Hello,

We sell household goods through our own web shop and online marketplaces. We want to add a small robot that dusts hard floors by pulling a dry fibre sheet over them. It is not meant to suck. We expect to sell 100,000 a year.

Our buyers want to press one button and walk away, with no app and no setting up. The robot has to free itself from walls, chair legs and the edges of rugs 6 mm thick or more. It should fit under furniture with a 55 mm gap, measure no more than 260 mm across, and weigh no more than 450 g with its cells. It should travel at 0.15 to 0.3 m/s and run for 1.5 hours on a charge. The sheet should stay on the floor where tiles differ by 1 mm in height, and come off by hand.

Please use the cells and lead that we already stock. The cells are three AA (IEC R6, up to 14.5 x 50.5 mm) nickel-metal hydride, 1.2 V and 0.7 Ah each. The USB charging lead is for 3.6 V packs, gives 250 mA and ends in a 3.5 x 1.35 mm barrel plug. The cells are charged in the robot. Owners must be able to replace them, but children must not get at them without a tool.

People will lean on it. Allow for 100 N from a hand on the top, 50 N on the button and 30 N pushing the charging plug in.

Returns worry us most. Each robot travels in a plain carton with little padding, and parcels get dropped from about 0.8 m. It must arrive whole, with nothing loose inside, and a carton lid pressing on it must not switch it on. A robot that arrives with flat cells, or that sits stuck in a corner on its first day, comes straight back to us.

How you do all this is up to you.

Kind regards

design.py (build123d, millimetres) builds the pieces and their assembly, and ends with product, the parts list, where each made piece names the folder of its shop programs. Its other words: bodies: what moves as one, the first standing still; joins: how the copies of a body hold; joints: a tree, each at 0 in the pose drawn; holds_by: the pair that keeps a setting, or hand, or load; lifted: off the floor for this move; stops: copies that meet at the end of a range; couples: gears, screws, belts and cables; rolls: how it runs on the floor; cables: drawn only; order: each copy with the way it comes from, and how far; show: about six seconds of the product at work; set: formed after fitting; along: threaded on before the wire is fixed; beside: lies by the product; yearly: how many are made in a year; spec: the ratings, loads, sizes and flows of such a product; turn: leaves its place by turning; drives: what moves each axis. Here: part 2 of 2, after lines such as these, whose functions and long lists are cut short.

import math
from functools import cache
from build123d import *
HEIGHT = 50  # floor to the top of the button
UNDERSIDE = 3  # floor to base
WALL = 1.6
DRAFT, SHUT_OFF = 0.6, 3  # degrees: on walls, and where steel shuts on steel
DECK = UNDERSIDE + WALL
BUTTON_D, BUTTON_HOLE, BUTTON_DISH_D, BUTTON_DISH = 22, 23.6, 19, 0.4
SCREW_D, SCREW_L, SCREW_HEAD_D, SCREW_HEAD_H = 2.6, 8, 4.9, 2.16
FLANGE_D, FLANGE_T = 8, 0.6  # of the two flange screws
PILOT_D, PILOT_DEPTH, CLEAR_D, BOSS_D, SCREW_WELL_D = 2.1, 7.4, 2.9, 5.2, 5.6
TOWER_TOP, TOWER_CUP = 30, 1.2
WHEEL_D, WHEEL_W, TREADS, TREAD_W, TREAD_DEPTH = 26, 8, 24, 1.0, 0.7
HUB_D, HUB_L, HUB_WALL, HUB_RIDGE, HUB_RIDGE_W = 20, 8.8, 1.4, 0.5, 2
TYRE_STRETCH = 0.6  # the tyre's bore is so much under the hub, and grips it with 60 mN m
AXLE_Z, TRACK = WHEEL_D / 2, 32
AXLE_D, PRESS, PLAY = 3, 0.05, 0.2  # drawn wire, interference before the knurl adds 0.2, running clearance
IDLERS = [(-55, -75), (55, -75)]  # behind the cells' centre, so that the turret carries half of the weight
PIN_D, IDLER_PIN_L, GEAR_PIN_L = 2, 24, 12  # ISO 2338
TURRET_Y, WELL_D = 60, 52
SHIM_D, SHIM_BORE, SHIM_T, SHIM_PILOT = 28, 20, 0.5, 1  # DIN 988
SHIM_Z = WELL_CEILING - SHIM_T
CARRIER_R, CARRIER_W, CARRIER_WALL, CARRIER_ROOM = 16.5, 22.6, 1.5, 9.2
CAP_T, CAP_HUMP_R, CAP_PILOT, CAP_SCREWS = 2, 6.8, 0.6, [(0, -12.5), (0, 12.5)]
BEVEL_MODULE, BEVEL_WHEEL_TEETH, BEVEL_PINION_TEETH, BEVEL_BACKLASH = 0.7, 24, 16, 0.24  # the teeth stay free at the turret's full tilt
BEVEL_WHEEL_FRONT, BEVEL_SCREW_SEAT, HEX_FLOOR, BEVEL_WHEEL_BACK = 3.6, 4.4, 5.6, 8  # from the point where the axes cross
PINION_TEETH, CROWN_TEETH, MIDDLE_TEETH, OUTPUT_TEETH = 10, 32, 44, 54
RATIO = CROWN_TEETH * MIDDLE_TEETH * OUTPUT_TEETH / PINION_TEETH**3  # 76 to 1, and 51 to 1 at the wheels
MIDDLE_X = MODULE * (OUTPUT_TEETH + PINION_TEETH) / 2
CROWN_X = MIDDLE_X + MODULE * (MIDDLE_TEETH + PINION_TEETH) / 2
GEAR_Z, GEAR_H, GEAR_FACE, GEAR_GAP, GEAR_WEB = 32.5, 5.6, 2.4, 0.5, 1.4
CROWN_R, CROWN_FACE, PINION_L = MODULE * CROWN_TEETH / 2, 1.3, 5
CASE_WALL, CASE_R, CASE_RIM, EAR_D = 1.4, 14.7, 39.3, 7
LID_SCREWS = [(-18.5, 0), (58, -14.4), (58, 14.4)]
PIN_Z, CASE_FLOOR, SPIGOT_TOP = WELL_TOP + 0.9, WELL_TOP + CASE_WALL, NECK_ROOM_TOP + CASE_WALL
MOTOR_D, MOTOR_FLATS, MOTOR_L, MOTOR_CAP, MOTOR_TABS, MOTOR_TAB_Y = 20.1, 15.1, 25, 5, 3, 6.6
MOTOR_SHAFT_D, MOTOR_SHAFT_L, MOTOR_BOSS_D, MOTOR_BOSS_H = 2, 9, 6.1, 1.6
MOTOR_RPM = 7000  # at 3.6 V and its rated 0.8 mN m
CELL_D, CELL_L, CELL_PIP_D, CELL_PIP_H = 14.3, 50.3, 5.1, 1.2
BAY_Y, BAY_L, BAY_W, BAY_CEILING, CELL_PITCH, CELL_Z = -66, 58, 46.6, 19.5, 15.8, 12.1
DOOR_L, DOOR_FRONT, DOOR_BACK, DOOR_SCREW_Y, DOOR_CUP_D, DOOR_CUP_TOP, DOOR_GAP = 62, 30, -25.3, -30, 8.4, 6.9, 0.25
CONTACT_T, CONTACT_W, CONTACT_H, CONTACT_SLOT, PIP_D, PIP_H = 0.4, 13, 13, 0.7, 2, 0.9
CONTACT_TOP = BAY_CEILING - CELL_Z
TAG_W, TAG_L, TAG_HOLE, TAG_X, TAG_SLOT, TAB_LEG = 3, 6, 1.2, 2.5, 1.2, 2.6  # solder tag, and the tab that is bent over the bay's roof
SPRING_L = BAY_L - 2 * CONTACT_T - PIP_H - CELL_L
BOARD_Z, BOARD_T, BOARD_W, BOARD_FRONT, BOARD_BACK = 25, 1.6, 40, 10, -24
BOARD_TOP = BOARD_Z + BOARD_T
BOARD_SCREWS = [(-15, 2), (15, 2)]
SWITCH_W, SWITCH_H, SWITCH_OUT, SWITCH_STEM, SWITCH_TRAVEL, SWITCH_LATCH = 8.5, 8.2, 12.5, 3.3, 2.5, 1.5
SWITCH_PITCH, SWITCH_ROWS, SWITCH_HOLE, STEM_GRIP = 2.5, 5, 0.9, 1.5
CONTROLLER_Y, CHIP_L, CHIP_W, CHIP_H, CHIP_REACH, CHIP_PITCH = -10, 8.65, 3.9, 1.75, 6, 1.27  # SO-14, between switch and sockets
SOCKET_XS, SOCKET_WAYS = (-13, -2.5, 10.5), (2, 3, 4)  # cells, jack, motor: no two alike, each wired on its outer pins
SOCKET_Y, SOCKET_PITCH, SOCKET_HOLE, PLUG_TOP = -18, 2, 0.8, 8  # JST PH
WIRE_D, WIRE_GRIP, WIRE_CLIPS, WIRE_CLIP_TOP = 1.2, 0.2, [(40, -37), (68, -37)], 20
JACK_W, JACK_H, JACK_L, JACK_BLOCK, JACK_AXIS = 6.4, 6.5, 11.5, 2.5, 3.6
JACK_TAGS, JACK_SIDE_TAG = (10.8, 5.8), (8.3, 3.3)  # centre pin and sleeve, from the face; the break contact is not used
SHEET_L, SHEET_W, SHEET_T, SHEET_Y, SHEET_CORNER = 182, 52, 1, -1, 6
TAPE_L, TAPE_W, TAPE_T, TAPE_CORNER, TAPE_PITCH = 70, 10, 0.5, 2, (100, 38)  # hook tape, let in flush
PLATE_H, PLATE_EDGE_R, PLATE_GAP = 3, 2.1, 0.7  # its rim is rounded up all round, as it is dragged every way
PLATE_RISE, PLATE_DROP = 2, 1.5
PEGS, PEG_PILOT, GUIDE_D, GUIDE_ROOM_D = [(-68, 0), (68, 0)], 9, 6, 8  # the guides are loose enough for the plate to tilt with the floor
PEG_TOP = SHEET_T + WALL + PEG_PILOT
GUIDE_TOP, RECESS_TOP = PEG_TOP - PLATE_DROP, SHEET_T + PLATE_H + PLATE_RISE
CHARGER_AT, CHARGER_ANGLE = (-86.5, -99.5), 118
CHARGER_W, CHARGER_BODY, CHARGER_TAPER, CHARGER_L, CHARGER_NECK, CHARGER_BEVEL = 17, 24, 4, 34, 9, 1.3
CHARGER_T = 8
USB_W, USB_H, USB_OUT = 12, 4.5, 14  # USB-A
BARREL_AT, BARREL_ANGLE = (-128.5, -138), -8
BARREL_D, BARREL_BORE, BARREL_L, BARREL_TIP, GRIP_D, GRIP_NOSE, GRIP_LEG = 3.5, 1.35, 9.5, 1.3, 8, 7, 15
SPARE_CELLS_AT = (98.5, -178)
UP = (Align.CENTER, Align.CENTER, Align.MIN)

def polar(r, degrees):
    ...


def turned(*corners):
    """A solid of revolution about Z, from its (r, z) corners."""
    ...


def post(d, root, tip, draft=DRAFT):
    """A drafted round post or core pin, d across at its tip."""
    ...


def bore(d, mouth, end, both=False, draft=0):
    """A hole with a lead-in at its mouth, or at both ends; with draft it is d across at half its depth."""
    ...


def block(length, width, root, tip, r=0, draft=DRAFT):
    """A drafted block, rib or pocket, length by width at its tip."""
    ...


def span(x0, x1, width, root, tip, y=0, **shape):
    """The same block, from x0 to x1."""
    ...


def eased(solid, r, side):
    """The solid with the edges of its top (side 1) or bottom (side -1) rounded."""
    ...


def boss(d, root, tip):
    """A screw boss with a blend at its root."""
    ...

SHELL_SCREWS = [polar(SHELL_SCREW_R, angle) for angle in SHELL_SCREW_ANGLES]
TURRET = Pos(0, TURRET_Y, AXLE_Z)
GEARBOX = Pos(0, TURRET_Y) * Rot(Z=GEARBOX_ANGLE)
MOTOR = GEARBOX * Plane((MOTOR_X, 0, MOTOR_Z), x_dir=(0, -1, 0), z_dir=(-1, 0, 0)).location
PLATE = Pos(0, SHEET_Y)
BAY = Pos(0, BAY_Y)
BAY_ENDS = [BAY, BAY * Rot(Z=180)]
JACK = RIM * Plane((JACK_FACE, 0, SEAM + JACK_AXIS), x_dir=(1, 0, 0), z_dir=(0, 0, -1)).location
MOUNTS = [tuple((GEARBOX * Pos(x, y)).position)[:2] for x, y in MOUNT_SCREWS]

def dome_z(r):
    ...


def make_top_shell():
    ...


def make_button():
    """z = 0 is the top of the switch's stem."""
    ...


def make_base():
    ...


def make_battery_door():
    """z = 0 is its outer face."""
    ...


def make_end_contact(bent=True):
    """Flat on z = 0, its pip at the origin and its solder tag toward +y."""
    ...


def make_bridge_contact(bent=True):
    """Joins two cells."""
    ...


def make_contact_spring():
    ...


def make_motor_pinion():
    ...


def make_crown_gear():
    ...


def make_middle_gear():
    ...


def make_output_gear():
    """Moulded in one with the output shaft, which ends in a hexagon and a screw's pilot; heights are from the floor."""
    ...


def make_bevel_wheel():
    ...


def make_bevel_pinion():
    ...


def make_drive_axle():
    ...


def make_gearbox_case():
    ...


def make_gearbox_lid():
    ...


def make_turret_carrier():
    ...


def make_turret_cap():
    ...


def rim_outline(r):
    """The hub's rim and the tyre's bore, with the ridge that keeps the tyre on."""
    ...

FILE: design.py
def hub_form(bore_d):
    boss, rim = bore_d / 2 + HUB_WALL, HUB_D / 2 - 1.3
    dish = [(0, HUB_L / 2), (boss, HUB_L / 2), (boss + 0.1, WALL / 2), (rim - 0.1, WALL / 2), (rim, WHEEL_W / 2)]
    return turned(*[(r, -z) for r, z in dish], *rim_outline(HUB_D / 2), *dish[::-1])


def make_wheel_hub():
    """Its bore is blind at +z: it is pressed on until the axle's end meets the floor."""
    with BuildPart() as hub:
        add(hub_form(AXLE_D))
        add(bore(AXLE_D - PRESS, -HUB_L / 2, HUB_L / 2 - HUB_WALL), mode=Mode.SUBTRACT)
    return hub.part


def make_idler_hub():
    with BuildPart() as hub:
        add(hub_form(PIN_D + PLAY))
        add(bore(PIN_D + PLAY, -HUB_L / 2, HUB_L / 2, both=True), mode=Mode.SUBTRACT)
    return hub.part


def make_tyre():
    shoulder = WHEEL_D / 2 - 1.2
    with BuildPart() as tyre:
        with BuildSketch(Plane.XZ):
            with BuildLine():
                Polyline((shoulder, -WHEEL_W / 2), *rim_outline((HUB_D - TYRE_STRETCH) / 2), (shoulder, WHEEL_W / 2))
                ThreePointArc((shoulder, WHEEL_W / 2), (WHEEL_D / 2, 0), (shoulder, -WHEEL_W / 2))
            make_face()
        revolve(axis=Axis.Z)
        with PolarLocations(WHEEL_D / 2 - TREAD_DEPTH + 1, TREADS, start_angle=180 / TREADS):
            Box(2, TREAD_W, WHEEL_W, mode=Mode.SUBTRACT)
    return tyre.part


# Board and sheet

SWITCH_PINS = [(k * SWITCH_PITCH, side * SWITCH_ROWS / 2) for side in (-1, 1) for k in (-1, 0, 1)]
SOCKET_PINS = [[x + (k - (ways - 1) / 2) * SOCKET_PITCH for k in range(ways)] for x, ways in zip(SOCKET_XS, SOCKET_WAYS)]


def make_switch_board():
    with BuildPart() as board:
        with BuildSketch():
            with Locations((0, (BOARD_FRONT + BOARD_BACK) / 2)):
                RectangleRounded(BOARD_W, BOARD_FRONT - BOARD_BACK, 2)
            with Locations(BOARD_SCREWS):
                Circle(CLEAR_D / 2, mode=Mode.SUBTRACT)
            with Locations(SWITCH_PINS):
                Circle(SWITCH_HOLE / 2, mode=Mode.SUBTRACT)
            with Locations([(x, SOCKET_Y) for pins in SOCKET_PINS for x in pins]):
                Circle(SOCKET_HOLE / 2, mode=Mode.SUBTRACT)
        extrude(amount=BOARD_T)
    return board.part


def plate_dish(inset):
    """The sheet plate as a solid, or with an inset the room inside its rim."""
    edge = PLATE_EDGE_R - inset
    return eased(block(SHEET_L + 2 * edge, SHEET_W + 2 * edge, PLATE_H, inset, r=SHEET_CORNER + edge, draft=1), edge, -1)


def make_sheet_plate():
    """z = 0 is the face that backs the sheet, and has the sheet's outline."""
    top = PEG_TOP - SHEET_T
    with BuildPart() as plate:
        add(plate_dish(0))
        add(plate_dish(WALL), mode=Mode.SUBTRACT)
        with GridLocations(*TAPE_PITCH, 2, 2):
            add(block(TAPE_L + 2 * PLAY, TAPE_W + 2 * PLAY, 0, TAPE_T, r=TAPE_CORNER + PLAY, draft=10), mode=Mode.SUBTRACT)
        with Locations(PEGS):
            add(boss(BOSS_D, WALL, top))
            add(bore(PILOT_D, top, WALL, draft=DRAFT), mode=Mode.SUBTRACT)
    return plate.part


def make_dust_sheet():
    with BuildPart() as sheet:
        with BuildSketch():
            RectangleRounded(SHEET_L, SHEET_W, SHEET_CORNER)
        extrude(amount=SHEET_T)
    return sheet.part


def make_tape():
    """The backing of a hook tape; its hooks stand in the sheet's fibres and are not drawn."""
    with BuildPart() as tape:
        with BuildSketch():
            RectangleRounded(TAPE_L, TAPE_W, TAPE_CORNER)
        extrude(amount=TAPE_T)
    return tape.part


# Bought parts

def make_screw():
    head = SCREW_HEAD_D / 2
    with BuildPart() as screw:
        add(turned((0, -SCREW_L), (0.25, -SCREW_L), (SCREW_D / 2, 0.8 * SCREW_D - SCREW_L), (SCREW_D / 2, 0), (head, 0), (head, SCREW_HEAD_H), (0, SCREW_HEAD_H)))
        fillet(screw.edges().sort_by(Axis.Z)[-1], 0.9)
        with PolarLocations(0, 2, angular_range=180):  # cross recess
            add(block(1.2, 0.5, SCREW_HEAD_H, SCREW_HEAD_H - 1.2, draft=0) + Pos(Z=SCREW_HEAD_H - 0.35) * Box(2.6, 0.5, 0.7), mode=Mode.SUBTRACT)
    return screw.part


def make_flange_screw():
    with BuildPart() as screw:
        add(make_screw())
        Cylinder(FLANGE_D / 2, FLANGE_T, align=UP)
    return screw.part


def make_pin(length):
    with BuildPart() as pin:
        Cylinder(PIN_D / 2, length, align=UP)
        chamfer(pin.edges().filter_by(GeomType.CIRCLE), 0.2)
    return pin.part


def make_shim():
    with BuildPart() as shim:
        Cylinder(SHIM_D / 2, SHIM_T, align=UP)
        Hole(SHIM_BORE / 2)
    return shim.part


def make_motor():
    with BuildPart() as motor:
        for inset, top, length in ((0, 0, MOTOR_L - MOTOR_CAP), (1, MOTOR_CAP - MOTOR_L, MOTOR_CAP)):  # can and end cap
            with BuildSketch(Plane.XY.offset(top)):
                Circle((MOTOR_D - inset) / 2)
                Rectangle(MOTOR_D + 1, MOTOR_FLATS - inset, mode=Mode.INTERSECT)
            extrude(amount=-length)
        fillet(motor.faces().sort_by(Axis.Z)[-1].edges(), 0.9)
        add(post(MOTOR_BOSS_D, -MOTOR_L - MOTOR_TABS / 2, MOTOR_BOSS_H, 0))
        Cylinder(MOTOR_SHAFT_D / 2 + 0.02, 2 * MOTOR_BOSS_H + 2, mode=Mode.SUBTRACT)
        with Locations([(side * MOTOR_TAB_Y, 0, -MOTOR_L - MOTOR_TABS) for side in (-1, 1)]):
            Box(0.4, 2, MOTOR_TABS, align=UP)
    return motor.part


def make_motor_shaft():
    with BuildPart() as shaft:
        add(post(MOTOR_SHAFT_D, -MOTOR_BOSS_H - 0.9, MOTOR_SHAFT_L, 0))
        chamfer(shaft.edges().sort_by(Axis.Z)[-1], 0.2)
    return shaft.part


def make_capacitor():
    """A ceramic disc whose leads lie on the motor's terminals; z points away from the motor."""
    with BuildPart() as capacitor:
        with Locations(Pos(Z=5) * Rot(X=90)):
            Cylinder(2.5, 2)
        fillet(capacitor.edges().filter_by(GeomType.CIRCLE), 0.8)
        for side in (-1, 1):
            with BuildLine(Plane.XZ) as lead:
                FilletPolyline((side * (MOTOR_TAB_Y - 0.45), 0), (side * (MOTOR_TAB_Y - 0.45), 1.6), (side, 4), radius=0.6)
            with BuildSketch(Plane(lead.line @ 0, z_dir=lead.line % 0)):
                Circle(0.25)
            sweep(path=lead.line)
    return capacitor.part


def make_switch_body():
    with BuildPart() as body:
        Box(SWITCH_W, SWITCH_W, SWITCH_H, align=UP)
        chamfer(body.faces().sort_by(Axis.Z)[-1].edges(), 0.3)
        add(block(SWITCH_STEM + 0.2, SWITCH_STEM + 0.2, SWITCH_H - 1, SWITCH_H, draft=0), mode=Mode.SUBTRACT)
        add(block(SWITCH_STEM + 1.2, SWITCH_STEM + 1.2, SWITCH_H - 1.8 - SWITCH_TRAVEL, SWITCH_H - 0.7, draft=0), mode=Mode.SUBTRACT)
        with Locations(SWITCH_PINS):
            add(block(0.6, 0.3, 0, -3.5, draft=0))
    return body.part


def make_switch_stem():
    with BuildPart() as stem:
        add(block(SWITCH_STEM + 1, SWITCH_STEM + 1, SWITCH_H - 1.75, SWITCH_H - 0.75, draft=0))
        add(block(SWITCH_STEM, SWITCH_STEM, SWITCH_H - 0.75, SWITCH_OUT, draft=0))
        chamfer(stem.faces().sort_by(Axis.Z)[-1].edges(), 0.1)
    return stem.part


def make_controller():
    """A 14-pin chip that stands on the board."""
    with BuildPart() as chip:
        add(block(CHIP_L, CHIP_W, 0.2, CHIP_H, draft=0))
        with GridLocations(CHIP_PITCH, 0, 7, 1):  # legs
            add(block(0.4, CHIP_REACH, 0, 0.2, draft=0))
            add(block(0.4, CHIP_REACH - 1.2, 0, 1, draft=0))
    return chip.part


def make_socket(ways):
    """JST PH header, its pins on the x axis."""
    row = (ways - 1) * SOCKET_PITCH
    with BuildPart() as socket:
        with Locations((0, -0.55)):
            add(block(row + 3.9, 4.5, 0, 6, draft=0))
            add(block(row + 2.9, 3.5, 1.4, 6, draft=0), mode=Mode.SUBTRACT)
        add(Pos(0, 1.45) * block(row - 0.8, 0.5, 2.5, 6, draft=0), mode=Mode.SUBTRACT)  # keyway
        with GridLocations(SOCKET_PITCH, 0, ways, 1):
            add(block(0.5, 0.5, -3.4, 5, draft=0))
    return socket.part


def make_plug(ways):
    """JST PHR, as it sits in its socket."""
    row = (ways - 1) * SOCKET_PITCH
    with BuildPart() as plug:
        with Locations((0, -0.55)):
            add(block(row + 2.93, 3.53, 1.4, 7, draft=0))
            add(block(row + 3.8, 4.4, 7, PLUG_TOP, draft=0))
        add(Pos(0, 1.4) * block(row - 1, 0.5, 2.7, 7, draft=0))  # key
        with GridLocations(SOCKET_PITCH, 0, ways, 1):
            add(block(0.5, 0.5, 1.4, 5.2, draft=0), mode=Mode.SUBTRACT)
    return plug.part


def make_jack():
    """Socket for a 3.5 x 1.35 barrel plug: its face at x = 0, its tags under z = 0."""
    with BuildPart() as jack:
        add(span(-JACK_BLOCK, 0, JACK_W, 0, JACK_H, draft=0))
        add(span(-JACK_L, 0, JACK_W, 0, JACK_AXIS, draft=0))
        with Locations(Pos(Z=JACK_AXIS) * Rot(Y=-90)):
            Cylinder(0.9 * (JACK_H - JACK_AXIS), JACK_L, align=UP)
            Cylinder(BARREL_D / 2 + 0.2, BARREL_L - 1, align=UP, mode=Mode.SUBTRACT)
            add(post(BARREL_BORE - 0.05, BARREL_L - 1, 1, 0))
        with Locations([(-x, 0) for x in JACK_TAGS]):
            add(block(0.3, 1.6, 0, -3, draft=0))
        with Locations((-JACK_SIDE_TAG[0], JACK_SIDE_TAG[1])):
            add(block(1.6, 0.3, 3, -3, draft=0))
    return jack.part


def make_cell():
    r, shoulder, pip = CELL_D / 2, CELL_L - CELL_PIP_H, CELL_PIP_D / 2
    with BuildPart() as cell:
        add(turned((0, 0), (r, 0), (r, shoulder), (r - 2.5, shoulder), (r - 2.5, shoulder - 0.3), (pip, shoulder - 0.3), (pip, CELL_L), (0, CELL_L)))
        fillet([e for e in cell.edges().filter_by(GeomType.CIRCLE) if e.radius > r - 1 or e.center().Z > shoulder + 0.5], 0.5)
        with Locations((0, 0, shoulder - 2.8)):  # crimp groove
            Torus(r + 0.8, 1, mode=Mode.SUBTRACT)
    return cell.part


def make_charger_housing():
    """Lies on z = 0, its plug toward +x."""
    half = [(0, CHARGER_W / 2), (-CHARGER_BODY, CHARGER_W / 2), (-CHARGER_BODY - CHARGER_TAPER, CHARGER_NECK / 2 + 0.6)]
    with BuildPart() as housing:
        with BuildSketch():
            Polygon(*half, *[(x, -y) for x, y in half[::-1]], align=None)
        extrude(amount=CHARGER_T)
        chamfer(housing.edges().filter_by(Plane.XY), CHARGER_BEVEL)
        add(span(-CHARGER_L, -CHARGER_BODY, CHARGER_NECK, 1.5, CHARGER_T - 1.5, r=0.8, draft=0))
        add(span(-CHARGER_BODY + 1, -4, 10.5, CHARGER_T - 0.4, CHARGER_T, r=1, draft=0), mode=Mode.SUBTRACT)  # recess for the label
        with Locations([(2.5 - CHARGER_L, side * 2.7) for side in (-1, 1)]):
            Hole(0.8)
    return housing.part


def make_usb_shell():
    with BuildPart() as shell:
        with BuildSketch(Plane.YZ):
            RectangleRounded(USB_W, USB_H, 0.5)
            Rectangle(USB_W - 0.6, USB_H - 0.6, mode=Mode.SUBTRACT)
        extrude(amount=USB_OUT)
        for x, y in ((USB_OUT - 6.2, 2.9), (USB_OUT - 11, 2.4)):  # latch windows
            with Locations((x, y), (x, -y)):
                Box(2, 2.2, 2 * USB_H, mode=Mode.SUBTRACT)
        with Locations((USB_OUT / 2, 0, USB_H / 2)):  # seam
            Box(USB_OUT, 0.15, 0.2, mode=Mode.SUBTRACT)
    return shell.part


def make_usb_insert():
    with BuildPart() as insert:
        add(span(0, USB_OUT - 0.3, USB_W - 0.6, 0.3 - USB_H / 2, USB_H / 2 - 0.3, draft=0))
        add(span(USB_OUT - 9, USB_OUT, USB_W, -USB_H / 2, 0, draft=0), mode=Mode.SUBTRACT)
    return insert.part


def make_barrel_grip():
    """The moulded elbow: its barrel leaves toward +x and its cable toward -y."""
    with BuildPart() as grip:
        with Locations(Rot(Y=90)):
            Cylinder(GRIP_D / 2, GRIP_NOSE + GRIP_D / 2 - 1, align=UP)
        fillet(grip.edges().filter_by(GeomType.CIRCLE), 1.5)
        with Locations(Pos(GRIP_D / 2 - 0.2, 0) * Rot(X=90)):
            ribs = [(r, GRIP_LEG - k * 2.3 + dz) for k, top in ((2, 3.1), (1, 2.9), (0, 2.7)) for r, dz in ((2, -2.3), (2, -1.6), (top, -1.6), (top, 0))]
            add(turned((0, 0), (3.4, 0), (3.3, ribs[0][1]), *ribs, (0, GRIP_LEG)))
        with Locations(Rot(Y=90)):
            add(post(GRIP_D - 2.4, GRIP_D / 2, GRIP_NOSE + GRIP_D / 2, 0))
    return grip.part


def make_barrel():
    with BuildPart() as barrel:
        with BuildSketch(Plane.YZ):
            Circle(BARREL_D / 2)
            Circle(BARREL_BORE / 2, mode=Mode.SUBTRACT)
        extrude(amount=BARREL_L - BARREL_TIP)
    return barrel.part


def make_barrel_tip():
    """The end of the insulator between the plug's two poles."""
    with BuildPart() as tip:
        with Locations(Rot(Y=90)):
            add(turned((BARREL_BORE / 2, 0), (BARREL_D / 2, 0), (BARREL_D / 2, BARREL_TIP - 0.4), (BARREL_D / 2 - 0.4, BARREL_TIP), (BARREL_BORE / 2, BARREL_TIP)))
    return tip.part


# Where things stand

def on_wall(end, y):
    """On an end wall of the cell bay, z pointing into the bay."""
    return BAY_ENDS[end] * Plane((BAY_L / 2, y, CELL_Z), x_dir=(0, -1, 0), z_dir=(-1, 0, 0)).location


def spot(place, *at):
    return [round(v, 3) for v in (place * Pos(*at)).position]


def way(place, *along):
    return [round(v, 4) for v in (place * Pos(*along)).position - place.position]


ALONG_X, FLIP = Rot(Y=90), Rot(X=180)
END_CONTACTS = [on_wall(end, CELL_PITCH) for end in (0, 1)]
SPRING_SEATS = [on_wall(end, y) * Pos(Z=CONTACT_T) for end, y in ((1, -CELL_PITCH), (0, 0), (1, CELL_PITCH))]
CELLS = [seat * Pos(Z=SPRING_L) for seat in SPRING_SEATS]
SPARE_CELLS = [Pos(SPARE_CELLS_AT[0] + k * (CELL_D + 0.2), SPARE_CELLS_AT[1], CELL_D / 2) * Rot(X=-90) for k in (-1, 0, 1)]
WHEELS = [TURRET * Pos(X=side * TRACK / 2) * Rot(Y=side * 90) for side in (-1, 1)] + [Pos(x, y, AXLE_Z) * ALONG_X for x, y in IDLERS]
SOCKETS = [Pos(x, SOCKET_Y, BOARD_TOP) for x in SOCKET_XS]
CHARGER = Pos(*CHARGER_AT) * Rot(Z=CHARGER_ANGLE)
BARREL = Pos(*BARREL_AT, GRIP_D / 2) * Rot(Z=BARREL_ANGLE)

if __name__ == "__main__":
    screw, flange_screw, hub, idler_hub, tyre = make_screw(), make_flange_screw(), make_wheel_hub(), make_idler_hub(), make_tyre()
    gear_pin, idler_pin, cell, tape = make_pin(GEAR_PIN_L), make_pin(IDLER_PIN_L), make_cell(), make_tape()
    end_contact, bridge_contact, spring = make_end_contact(), make_bridge_contact(), make_contact_spring()
    assembly = Compound(children=[
        Location() * make_base(),  # Base-1
        Location() * make_top_shell(),  # Top shell-1
        *[Pos(x, y, TOWER_TOP - WALL) * FLIP * screw for x, y in SHELL_SCREWS],  # Screw
        *[GEARBOX * Pos(x, y, CASE_RIM + CASE_WALL) * screw for x, y in LID_SCREWS],  # Screw
        *[Pos(x, y, CASE_RIM) * screw for x, y in MOUNTS],  # Screw
        *[TURRET * Pos(x, y, -CAP_T) * FLIP * screw for x, y in CAP_SCREWS],  # Screw
        *[Pos(x, y, BOARD_TOP) * screw for x, y in BOARD_SCREWS],  # Screw
        BAY * Pos(0, DOOR_SCREW_Y, DOOR_CUP_TOP - WALL) * FLIP * screw,  # Screw
        TURRET * Pos(Z=BEVEL_SCREW_SEAT) * FLIP * screw,  # Screw
        Pos(Z=BOARD_TOP + SWITCH_OUT) * make_button(),  # Button-1
        GEARBOX * make_gearbox_case(),  # Gearbox case-1
        GEARBOX * make_gearbox_lid(),  # Gearbox lid-1
        MOTOR * make_motor(),  # Motor-1
        MOTOR * make_motor_shaft(),  # Motor shaft-1
        MOTOR * Pos(Z=-MOTOR_L - MOTOR_TABS + 1.2) * FLIP * make_capacitor(),  # Motor capacitor-1
        MOTOR * Pos(Z=MOTOR_SHAFT_L - PINION_L) * Rot(Z=90) * make_motor_pinion(),  # Motor pinion-1
        GEARBOX * Pos(CROWN_X, 0, GEAR_Z) * make_crown_gear(),  # Crown gear-1
        GEARBOX * Pos(MIDDLE_X, 0, GEAR_Z) * make_middle_gear(),  # Middle gear-1
        GEARBOX * make_output_gear(),  # Output gear-1
        *[GEARBOX * Pos(x, 0, PIN_Z) * gear_pin for x in (MIDDLE_X, CROWN_X)],  # Gear pin
        Pos(0, TURRET_Y, SHIM_Z) * make_shim(),  # Thrust shim-1
        TURRET * make_turret_carrier(),  # Turret carrier-1
        TURRET * make_turret_cap(),  # Turret cap-1
        TURRET * make_bevel_wheel(),  # Bevel gear-1
        TURRET * ALONG_X * make_bevel_pinion(),  # Bevel pinion-1
        TURRET * ALONG_X * make_drive_axle(),  # Drive axle-1
        *[place * hub for place in WHEELS[:2]],  # Wheel hub
        *[place * idler_hub for place in WHEELS[2:]],  # Idler hub
        *[place * tyre for place in WHEELS],  # Tyre
        *[place * Pos(Z=-IDLER_PIN_L / 2) * idler_pin for place in WHEELS[2:]],  # Idler pin
        *[place * end_contact for place in END_CONTACTS],  # End contact
        *[on_wall(end, -CELL_PITCH / 2) * bridge_contact for end in (0, 1)],  # Bridge contact
        *[place * spring for place in SPRING_SEATS],  # Contact spring
        *[place * cell for place in CELLS + SPARE_CELLS],  # Cell
        BAY * Pos(Z=UNDERSIDE) * make_battery_door(),  # Battery door-1
        Pos(Z=BOARD_Z) * make_switch_board(),  # Switch board-1
        Pos(Z=BOARD_TOP) * make_switch_body(),  # Switch-1
        Pos(Z=BOARD_TOP) * make_switch_stem(),  # Switch stem-1
        Pos(0, CONTROLLER_Y, BOARD_TOP) * make_controller(),  # Controller-1
        SOCKETS[0] * make_socket(SOCKET_WAYS[0]),  # Board socket-1
        SOCKETS[1] * make_socket(SOCKET_WAYS[1]),  # Three-way socket-1
        SOCKETS[2] * make_socket(SOCKET_WAYS[2]),  # Four-way socket-1
        SOCKETS[0] * make_plug(SOCKET_WAYS[0]),  # Lead plug-1
        SOCKETS[1] * make_plug(SOCKET_WAYS[1]),  # Three-way plug-1
        SOCKETS[2] * make_plug(SOCKET_WAYS[2]),  # Four-way plug-1
        JACK * make_jack(),  # Charging jack-1
        PLATE * Pos(Z=SHEET_T) * make_sheet_plate(),  # Sheet plate-1
        *[PLATE * Pos(x, y, PEG_TOP) * flange_screw for x, y in PEGS],  # Flange screw
        *[PLATE * Pos(Z=SHEET_T) * place * tape for place in GridLocations(*TAPE_PITCH, 2, 2)],  # Tape
        PLATE * make_dust_sheet(),  # Dust sheet-1
        CHARGER * make_charger_housing(),  # Charger housing-1
        CHARGER * Pos(Z=CHARGER_T / 2) * make_usb_shell(),  # USB shell-1
        CHARGER * Pos(Z=CHARGER_T / 2) * make_usb_insert(),  # USB insert-1
        BARREL * Pos(X=-GRIP_D / 2) * make_barrel_grip(),  # Barrel grip-1
        BARREL * Pos(X=GRIP_NOSE) * make_barrel(),  # Barrel-1
        BARREL * Pos(X=GRIP_NOSE + BARREL_L - BARREL_TIP) * make_barrel_tip(),  # Barrel tip-1
    ])

ABOVE, BELOW = [0, 0, 1], [0, 0, -1]


def copies(name, first, last):
    return [f"{name}-{k}" for k in range(first, last + 1)]


def put(names, toward, travel):
    return {"put": [names] if isinstance(names, str) else names, "from": toward, "travel": travel}


def wire(colour, *points):
    return {"d": WIRE_D, "finish": f"{colour} plastic", "through": [["chassis", list(at), list(along)] for at, along in points]}


def into_plug(pins, side, heading, rise):
    """The last quarter turn of a lead, down into its plug."""
    x, top = pins[0 if side < 0 else -1], BOARD_TOP + PLUG_TOP
    return [((x - heading[0] * rise, SOCKET_Y - heading[1] * rise, top + rise), (*heading, 0)), ((x, SOCKET_Y, top), BELOW)]


def cell_lead(colour, end, side, via):
    tag = END_CONTACTS[end]
    return wire(colour, (spot(tag, -TAG_X, CONTACT_TOP + TAG_L - TAG_W / 2, CONTACT_T), way(tag, 0, 0, 1)), via, *into_plug(SOCKET_PINS[0], side, (0, 1), 5))


def jack_lead(colour, tag, side):
    low = WIRE_CLIP_TOP - 2.6 + side * 0.65
    return wire(colour, (spot(JACK, -JACK_TAGS[tag], 0, -3), ABOVE), (spot(JACK, -JACK_TAGS[0] - 5.5 - side, 0, -8.6 - side), way(JACK, -1, 0, 0)),
                *[((x, y, low), (-1, 0, 0)) for x, y in WIRE_CLIPS[::-1]], ((12 + side, -37 + side, 30), (-0.7, 0.1, 0.7)), *into_plug(SOCKET_PINS[1], side, (0, 1), 5))


def motor_lead(colour, side, turn):
    return wire(colour, (spot(MOTOR, -side * MOTOR_TAB_Y, 0, -MOTOR_L - MOTOR_TABS), way(MOTOR, 0, 0, -1)), (turn, (-1, 0, 0.15)), *into_plug(SOCKET_PINS[2], -side, (-1, 0), 5 + side))


HANK = [
    (-63.5, -141, 2.5), (-63, -156, 0.9), (-72, -172, 0.9), (-89, -181, 2.8), (-104, -187, 4.2), (-115, -191.5, 4.2), (-119.5, -185, 4.2), (-110, -178.5, 4.2), (-89, -178.6, 4.4),
    (-72, -175.5, 3), (-59, -175.5, 0.9), (-55.5, -183, 0.9), (-64, -190.5, 0.9), (-77, -187, 0.9), (-89, -182.6, 0.9), (-108, -182, 0.9), (-127, -184, 2.7), (-135, -180, 2.7), (-127, -175.5, 2.7),
    (-108, -176.5, 2.6), (-89, -180.2, 0.9), (-75, -179, 0.9), (-64, -178.5, 0.9), (-60.5, -182.5, 0.9), (-66, -186, 2.7), (-77, -184.5, 2.7), (-89, -183.2, 2.7), (-104, -187.5, 2.2), (-121, -189.5, 0.9),
    (-131, -185, 0.9), (-126, -179.5, 0.9), (-108, -179, 0.9), (-89, -178, 2.4), (-80, -172, 4.2), (-90, -171.5, 0.9), (-112, -174, 0.9), (-126, -167, 1.5),
]
HANK_TIE = [(-89 + a / 240, -180.5 + polar(4.8, a)[0], 3.4 + polar(2.8, a)[1]) for a in range(-90, 451, 45)]  # twist tie round the hank


def lying(points, d, first=None, last=None):
    headings = [list((Vector(points[min(k + 1, len(points) - 1)]) - Vector(points[max(k - 1, 0)])).normalized()) for k in range(len(points))]
    route = [*([first] if first else []), *zip(points, headings), *([last] if last else [])]
    return {"d": d, "finish": "black plastic", "through": [["chassis", list(at), along] for at, along in route]}


def made(folder, material, finish):
    return {"folder": folder, "material": material, "finish": finish}


def bought(name, material, finish, grams):
    return {"bought": name, "material": material, "finish": finish, "grams": grams}


MOTOR_NAME = "small brushed DC motor 130, 3.6 V, 9000 rpm, 1.2 A stalled"
SWITCH_NAME = "PCB latching push switch 8.5 x 8.5, self-locking"
CELL_NAME = "NiMH cell AA 1.2 V 0.7 Ah"
LEAD_NAME = "USB charging lead for 3.6 V nickel packs, 250 mA, barrel plug 3.5 x 1.35"
LEAD = ["Charger housing-1", "USB shell-1", "USB insert-1", "Barrel grip-1", "Barrel-1", "Barrel tip-1"]
HEADERS, PLUGS = ["Board socket-1", "Three-way socket-1", "Four-way socket-1"], ["Lead plug-1", "Three-way plug-1", "Four-way plug-1"]
HUBS = copies("Wheel hub", 1, 2) + copies("Idler hub", 1, 2)
STALL_TORQUE = 0.15  # N m at the output shaft: 3.3 mN m through three stages that pass 0.6
OUTPUT_SPEED = round(MOTOR_RPM * 6 / RATIO)  # degrees a second: 0.19 m/s on the floor

product = {
    "name": "Floor-dusting robot with a bump-and-go turret",
    "yearly": 100000,
    "pieces": {
        "Base": made("base", "ABS", "white plastic"),
        "Top shell": made("top_shell", "ABS", "white plastic"),
        "Button": made("button", "ABS", "nickel"),
        "Battery door": made("battery_door", "ABS", "white plastic"),
        "Gearbox case": made("gearbox_case", "acetal (POM)", "black plastic"),  # case and lid are the bearings of the output shaft and the turret
        "Gearbox lid": made("gearbox_lid", "acetal (POM)", "black plastic"),
        "Motor pinion": made("motor_pinion", "acetal (POM)", "white plastic"),
        "Crown gear": made("crown_gear", "PA6", "white plastic"),
        "Middle gear": made("middle_gear", "acetal (POM)", "white plastic"),
        "Output gear": made("output_gear", "PA6", "white plastic"),
        "Bevel gear": made("bevel_gear", "PA6", "white plastic"),
        "Bevel pinion": made("bevel_pinion", "acetal (POM)", "white plastic"),
        "Drive axle": made("drive_axle", "cold-heading steel C10C", "nickel"),
        "Turret carrier": made("turret_carrier", "PA6", "black plastic"),
        "Turret cap": made("turret_cap", "PA6", "black plastic"),
        "Wheel hub": made("wheel_hub", "acetal (POM)", "black plastic"),
        "Idler hub": made("idler_hub", "acetal (POM)", "black plastic"),
        "Tyre": made("tyre", "TPE", "black rubber"),
        "End contact": made("end_contact", "brass C260", "nickel") | {"set": True},
        "Bridge contact": made("bridge_contact", "brass C260", "nickel") | {"set": True},
        "Contact spring": made("contact_spring", "spring steel", "nickel"),
        "Switch board": made("switch_board", "FR4", "green plastic"),
        "Sheet plate": made("sheet_plate", "ABS", "white plastic"),
        "Dust sheet": made("dust_sheet", "felt", "white felt"),  # needled polyester nonwoven
        "Tape": made("tape", "fabric", "white fabric"),  # self-adhesive nylon hook tape
        "Screw": {"bought": f"TAPPING {SCREW_D}x{SCREW_L}"},
        "Flange screw": bought(f"flange-head tapping screw {SCREW_D} x {SCREW_L} for plastics, flange {FLANGE_D}", "steel", "zinc steel", 0.7)
        | {"threads": [{"male": True, "d": SCREW_D, "pitch": -1.17, "from": [0, 0, 0], "to": [0, 0, -SCREW_L]}]},
        "Gear pin": {"bought": f"ISO2338 {PIN_D}x{GEAR_PIN_L}"},
        "Idler pin": {"bought": f"ISO2338 {PIN_D}x{IDLER_PIN_L}"},
        "Thrust shim": bought("shim ring 20 x 28 x 0.5, steel, DIN 988", "steel", "steel", 1.18),
        "Motor": bought(MOTOR_NAME, "steel", "zinc steel", 16.6),
        "Motor shaft": bought(MOTOR_NAME, "steel", "steel", 0.27),
        "Motor capacitor": bought("ceramic disc capacitor 100 nF 50 V", "ceramic", "#c8702c plastic", 0.15),
        "Switch": bought(SWITCH_NAME, "pa66", "grey plastic", 0.97),
        "Switch stem": bought(SWITCH_NAME, "pom", "white plastic", 0.13),
        "Controller": bought("8-bit microcontroller, 12-bit ADC, 1.8 to 5.5 V, SO-14", "FR4", "black plastic", 0.14),  # moulded in filled epoxy
        "Board socket": bought("JST PH header B2B-PH-K, 2 pins, 2 A", "pa66", "white plastic", 0.15),
        "Lead plug": bought("JST PH connector plug PHR-2 with crimp contacts, 2 A", "pa66", "white plastic", 0.12),
        "Three-way socket": bought("JST PH header B3B-PH-K, 3 pins, 2 A", "pa66", "white plastic", 0.2),
        "Three-way plug": bought("JST PH connector plug PHR-3 with crimp contacts, 2 A", "pa66", "white plastic", 0.15),
        "Four-way socket": bought("JST PH header B4B-PH-K, 4 pins, 2 A", "pa66", "white plastic", 0.26),
        "Four-way plug": bought("JST PH connector plug PHR-4 with crimp contacts, 2 A", "pa66", "white plastic", 0.18),
        "Charging jack": bought("DC barrel socket 3.5 x 1.35, 12 V 1 A", "pbt", "black plastic", 0.57),
        "Cell": bought(CELL_NAME, "steel", "#f7dc1e plastic", 18),
        "Charger housing": bought(LEAD_NAME, "ABS", "#45474d plastic", 4),
        "USB shell": bought(LEAD_NAME, "steel", "nickel", 1.2),
        "USB insert": bought(LEAD_NAME, "pbt", "black plastic", 0.7),
        "Barrel grip": bought(LEAD_NAME, "PVC", "#3a3c42 plastic", 1.3),
        "Barrel": bought(LEAD_NAME, "brass", "nickel", 0.6),
        "Barrel tip": bought(LEAD_NAME, "pom", "black plastic", 0.02),
    },
    "bodies": {
        "chassis": ["Base-1"],
        "turret": ["Turret carrier-1", "Turret cap-1", "Screw-13", "Screw-14"],
        "axle": ["Drive axle-1", "Bevel pinion-1", "Wheel hub-1", "Wheel hub-2", "Tyre-1", "Tyre-2"],
        "output shaft": ["Output gear-1", "Bevel gear-1", "Screw-18"],
        "middle gear": ["Middle gear-1"],
        "crown gear": ["Crown gear-1"],
        "rotor": ["Motor shaft-1", "Motor pinion-1"],
        "left idler": ["Idler hub-1", "Tyre-3"],
        "right idler": ["Idler hub-2", "Tyre-4"],
        "button": ["Button-1", "Switch stem-1"],
        "sheet plate": ["Sheet plate-1", *copies("Flange screw", 1, 2), *copies("Tape", 1, 4), "Dust sheet-1"],
    },

    "joins": [
        ["Motor pinion-1", "Motor shaft-1", "press"],
        ["Motor capacitor-1", "Motor-1", "solder"],
        *[[name, "Drive axle-1", "press"] for name in ("Bevel pinion-1", "Wheel hub-1", "Wheel hub-2")],  # on knurls: the pinion to the collar, the hubs to the floors of their bores
        *[[f"Tyre-{k}", name, "snap"] for k, name in enumerate(HUBS, 1)],  # stretched over the hub's ridge
        *[[name, "Base-1", "snap"] for name in copies("Idler pin", 1, 2)],
        *[[name, "Base-1", "stake"] for name in copies("End contact", 1, 2) + copies("Bridge contact", 1, 2)],  # tabs bent over the bay's roof
        ["Contact spring-1", "Bridge contact-2", "solder"],
        ["Contact spring-2", "Bridge contact-1", "solder"],
        ["Contact spring-3", "End contact-2", "solder"],
        *[[name, "Switch board-1", "solder"] for name in ["Controller-1", "Switch-1", *HEADERS]],
        *[[plug, header, "press"] for plug, header in zip(PLUGS, HEADERS)],  # plugged in and held by friction; they pull out by hand
        ["Button-1", "Switch stem-1", "press"],
        *[[name, "Sheet plate-1", "glue"] for name in copies("Tape", 1, 4)],  # self-adhesive; they stay on the plate
        *[[name, "Dust sheet-1", "linked"] for name in copies("Tape", 1, 4)],  # the tape's hooks catch in the sheet's fibres, and it peels off by hand; the hooks are not drawn
    ],
    "joints": [
        {"name": "output shaft", "type": "hinge", "on": "chassis", "moves": "output shaft", "at": spot(GEARBOX, 0, 0, GEAR_Z), "axis": ABOVE},
        # The turret runs on the gearbox's spigot; its angle is counted against the output shaft inside that spigot
        {"name": "swivel", "type": "hinge", "on": "output shaft", "moves": "turret", "at": spot(TURRET, 0, 0, CARRIER_ROOM), "axis": BELOW},
        {"name": "drive wheels", "type": "hinge", "on": "turret", "moves": "axle", "at": spot(TURRET), "axis": [-1, 0, 0]},
        {"name": "middle gear", "type": "hinge", "on": "chassis", "moves": "middle gear", "at": spot(GEARBOX, MIDDLE_X, 0, GEAR_Z), "axis": ABOVE},
        {"name": "crown gear", "type": "hinge", "on": "chassis", "moves": "crown gear", "at": spot(GEARBOX, CROWN_X, 0, GEAR_Z), "axis": ABOVE},
        {"name": "rotor", "type": "hinge", "on": "chassis", "moves": "rotor", "at": spot(MOTOR), "axis": way(MOTOR, 0, 0, 1)},
        {"name": "left idler", "type": "hinge", "on": "chassis", "moves": "left idler", "at": spot(WHEELS[2]), "axis": [-1, 0, 0]},
        {"name": "right idler", "type": "hinge", "on": "chassis", "moves": "right idler", "at": spot(WHEELS[3]), "axis": [-1, 0, 0]},
        {"name": "button", "type": "slide", "on": "chassis", "moves": "button", "at": [0, 0, BOARD_TOP + SWITCH_OUT], "axis": BELOW, "range": [0, SWITCH_TRAVEL], "holds_by": ["Switch-1", "Switch stem-1"]},
        # The floor carries the plate and moves it; it hangs on its two flange screws when the robot is lifted
        {"name": "sheet float", "type": "slide", "on": "chassis", "moves": "sheet plate", "at": spot(PLATE, *PEGS[0], GUIDE_TOP), "axis": ABOVE, "range": [-PLATE_DROP, PLATE_RISE], "holds_by": "load", "lifted": True},
    ],
    "stops": [
        {"joint": "sheet float", "at": -PLATE_DROP, "between": ["Flange screw-1", "Base-1"]},
        {"joint": "sheet float", "at": PLATE_RISE, "between": ["Sheet plate-1", "Base-1"]},
    ],
    # The turret is a differential, and carries 1.75 N. Dragging the sheet, which its plate loads with 0.2 N, takes 3.5 mN m at the
    # output shaft; swinging the turret against one tyre and the thrust arcs takes 11.5 on a clean floor and 6.5 on dust. So the
    # turret keeps its heading and the bevel pair turns the wheels; when a wall stops them, the shaft carries the turret round.
    "couples": [
        {"follows": "drive wheels", "drive": "swivel", "ratio": BEVEL_WHEEL_TEETH / BEVEL_PINION_TEETH, "between": ["Bevel pinion-1", "Bevel gear-1"]},
        {"follows": "middle gear", "drive": "output shaft", "ratio": -OUTPUT_TEETH / PINION_TEETH, "between": ["Middle gear-1", "Output gear-1"]},
        {"follows": "crown gear", "drive": "middle gear", "ratio": -MIDDLE_TEETH / PINION_TEETH, "between": ["Crown gear-1", "Middle gear-1"]},
        {"follows": "rotor", "drive": "crown gear", "ratio": CROWN_TEETH / PINION_TEETH, "between": ["Motor pinion-1", "Crown gear-1"]},
    ],
    "drives": [{"joint": "output shaft", "by": ["Motor-1", "Motor shaft-1"], "rated": 0.036, "peak": STALL_TORQUE, "speed": OUTPUT_SPEED}],
    "rolls": {"along": [0, 1, 0], "wheels": [["drive wheels", "Tyre-1", "Tyre-2"], ["left idler", "Tyre-3"], ["right idler", "Tyre-4"]], "driven_by": "drive wheels"},
    "beside": LEAD + copies("Cell", 4, 6),
    # One rail: three AA cells, 3.6 V, on red and black 26 AWG leads with keyed 2 A plugs. The motor draws 0.15 A running,
    # 0.2 A swinging the turret and 0.35 A at its rated torque. Stalled, with cells, springs and fuse in its loop, it draws 0.75 to 0.95 A.
    # Cells: end contacts to J1 (two ways), then a resettable fuse of 0.3 to 1.3 ohm that holds 0.35 A and trips at 0.7 A.
    # Motor: J2 (four ways), switched by a 5.7 A MOSFET that the controller drives. The latching switch, the only stop, ties an input
    # of the controller to plus or minus, so that it draws nothing either way. The controller wakes with the motor off and takes each
    # change of the switch as a press. It reads the motor's current on 0.05 ohm, and switches off after 2 s above 0.35 A.
    # Charging: the jack to J3 (three ways), behind the fuse. The lead's diode and resistor pass 250 mA into flat cells, falling to
    # 70 mA (0.1 C) at the 4.35 V of full ones. A second MOSFET, which is on unless the controller turns it off, ends the charge
    # after 14 hours. There are no floor sensors, brakes or encoders.
    "cables": [
        cell_lead("red", 0, -1, ((-10, -46, 26), (-0.8, 0.5, 0.3))),
        cell_lead("black", 1, 1, ((-11, -55, 32), (0.3, 1, 0.2))),
        jack_lead("red", 0, -1),
        jack_lead("black", 1, 1),
        motor_lead("red", 1, (44, -11.5, 37)),
        motor_lead("black", -1, (38, -9, 34.5)),
        lying(HANK, 1.7, (spot(CHARGER, -CHARGER_L, 0, CHARGER_T / 2), way(CHARGER, -1, 0, 0)), (spot(BARREL, -0.2, -GRIP_LEG, 0), way(BARREL, 0, 1, 0))),
        lying(HANK_TIE, 1.2),
    ],
    # Gears, pins, spigot and shim get silicone grease as they go in; the leads are soldered to their tags before they are plugged in.
    "order": [
        {"put": ["Base-1"]},
        {"group": "motor", "steps": [{"put": ["Motor-1", "Motor shaft-1"]}, put("Motor pinion-1", way(MOTOR, 0, 0, 1), 8), put("Motor capacitor-1", way(MOTOR, 0, 0, -1), 5)]},
        {"group": "gearbox", "steps": [
            {"put": ["Gearbox case-1"]}, put(copies("Gear pin", 1, 2), ABOVE, 12), put("@motor", ABOVE, 20), put("Middle gear-1", ABOVE, 12), put("Crown gear-1", ABOVE, 12),
            put("Output gear-1", ABOVE, 26), put("Gearbox lid-1", ABOVE, 8), put(copies("Screw", 7, 9), ABOVE, 12)]},
        put("@gearbox", ABOVE, 25),
        put(copies("Screw", 10, 12), ABOVE, 14),
        put("Thrust shim-1", BELOW, 28),
        put("Turret carrier-1", BELOW, 28),
        put("Bevel gear-1", BELOW, 22),
        put("Screw-18", BELOW, 26),
        *[{"group": f"wheel {k}", "steps": [{"put": [name]}, put(f"Tyre-{k}", [1, 0, 0], 12)]} for k, name in enumerate(HUBS, 1)],
        {"group": "axle", "steps": [{"put": ["Drive axle-1"]}, put("Bevel pinion-1", [1, 0, 0], 22), put("@wheel 1", [-1, 0, 0], 12), put("@wheel 2", [1, 0, 0], 12)]},
        put("@axle", BELOW, 28),
        put("Turret cap-1", BELOW, 16),
        put(copies("Screw", 13, 14), BELOW, 22),
        *[step for k in (1, 2) for step in ({"group": f"idler {k}", "steps": [{"put": [f"@wheel {k + 2}"]}, put(f"Idler pin-{k}", [1, 0, 0], 20)]}, put(f"@idler {k}", BELOW, 28))],
        *[step for k, (plate, x) in enumerate((("Bridge contact-2", 1), ("Bridge contact-1", -1), ("End contact-2", 1)), 1)
          for step in ({"group": f"contact {k}", "steps": [{"put": [plate]}, put(f"Contact spring-{k}", [x, 0, 0], 5)]}, put(f"@contact {k}", BELOW, 26))],
        put("End contact-1", BELOW, 26),
        {"group": "plate", "steps": [{"put": ["Sheet plate-1"]}, put(copies("Tape", 1, 4), BELOW, 5)]},
        put("@plate", BELOW, 14),
        put(copies("Flange screw", 1, 2), ABOVE, 20),
        put("Charging jack-1", ABOVE, 10),
        {"group": "board", "steps": [{"put": ["Switch board-1"]}, put("Controller-1", ABOVE, 6), put(["Switch-1", "Switch stem-1"], ABOVE, 6), put(HEADERS, ABOVE, 6)]},
        put("@board", ABOVE, 22),
        put(copies("Screw", 15, 16), ABOVE, 25),
        put(PLUGS, ABOVE, 15),
        put("Button-1", ABOVE, 8),
        put("Top shell-1", ABOVE, 32),
        put(copies("Screw", 1, 6), BELOW, 36),
        put(copies("Cell", 1, 3), BELOW, 20),
        {"put": ["Battery door-1"], "turn": {"at": spot(BAY, 0, DOOR_FRONT, DECK - 0.6), "axis": [1, 0, 0], "angle": 8}, "path": [[0, -2.1, -0.25], [0, 0, -10]]},
        put("Screw-17", BELOW, 14),
        put("Dust sheet-1", BELOW, 5),
        put(LEAD, ABOVE, 10),
        *[put(name, ABOVE, 16) for name in copies("Cell", 4, 6)],
    ],
    "show": [
        {"move": {"button": SWITCH_TRAVEL}, "seconds": 0.4},
        {"move": {"button": SWITCH_LATCH}, "seconds": 0.2},
        {"move": {"output shaft": 720, "swivel": 720}, "seconds": 1.6, "steady": True},
        {"move": {"output shaft": 1080}, "seconds": 1.6, "steady": True},
        {"move": {"output shaft": 1800, "swivel": 1440}, "seconds": 1.6, "steady": True},
        {"move": {"button": SWITCH_TRAVEL}, "seconds": 0.3},
        {"move": {"button": 0}, "seconds": 0.3},
    ],
    "spec": {
        "grams": 390,
        "volts": 3.6, "watts": 1.3, "run_hours": 1.5,  # at the motor's rated torque
        "loads": [  # a hand on the dome and on the button, the charging plug, and the stalled motor
            {"on": "Top shell-1", "newtons": 100, "way": BELOW, "at": [0, -40, round(dome_z(40), 1)]},
            {"on": "Button-1", "newtons": 50, "way": BELOW, "at": [0, 0, HEIGHT - BUTTON_DISH]},
            {"on": "Charging jack-1", "newtons": 30, "way": way(JACK, -1, 0, 0), "at": spot(JACK, 0, 0, 1)},
            {"joint": "output shaft", "newton_metres": STALL_TORQUE},
        ],
    },
}
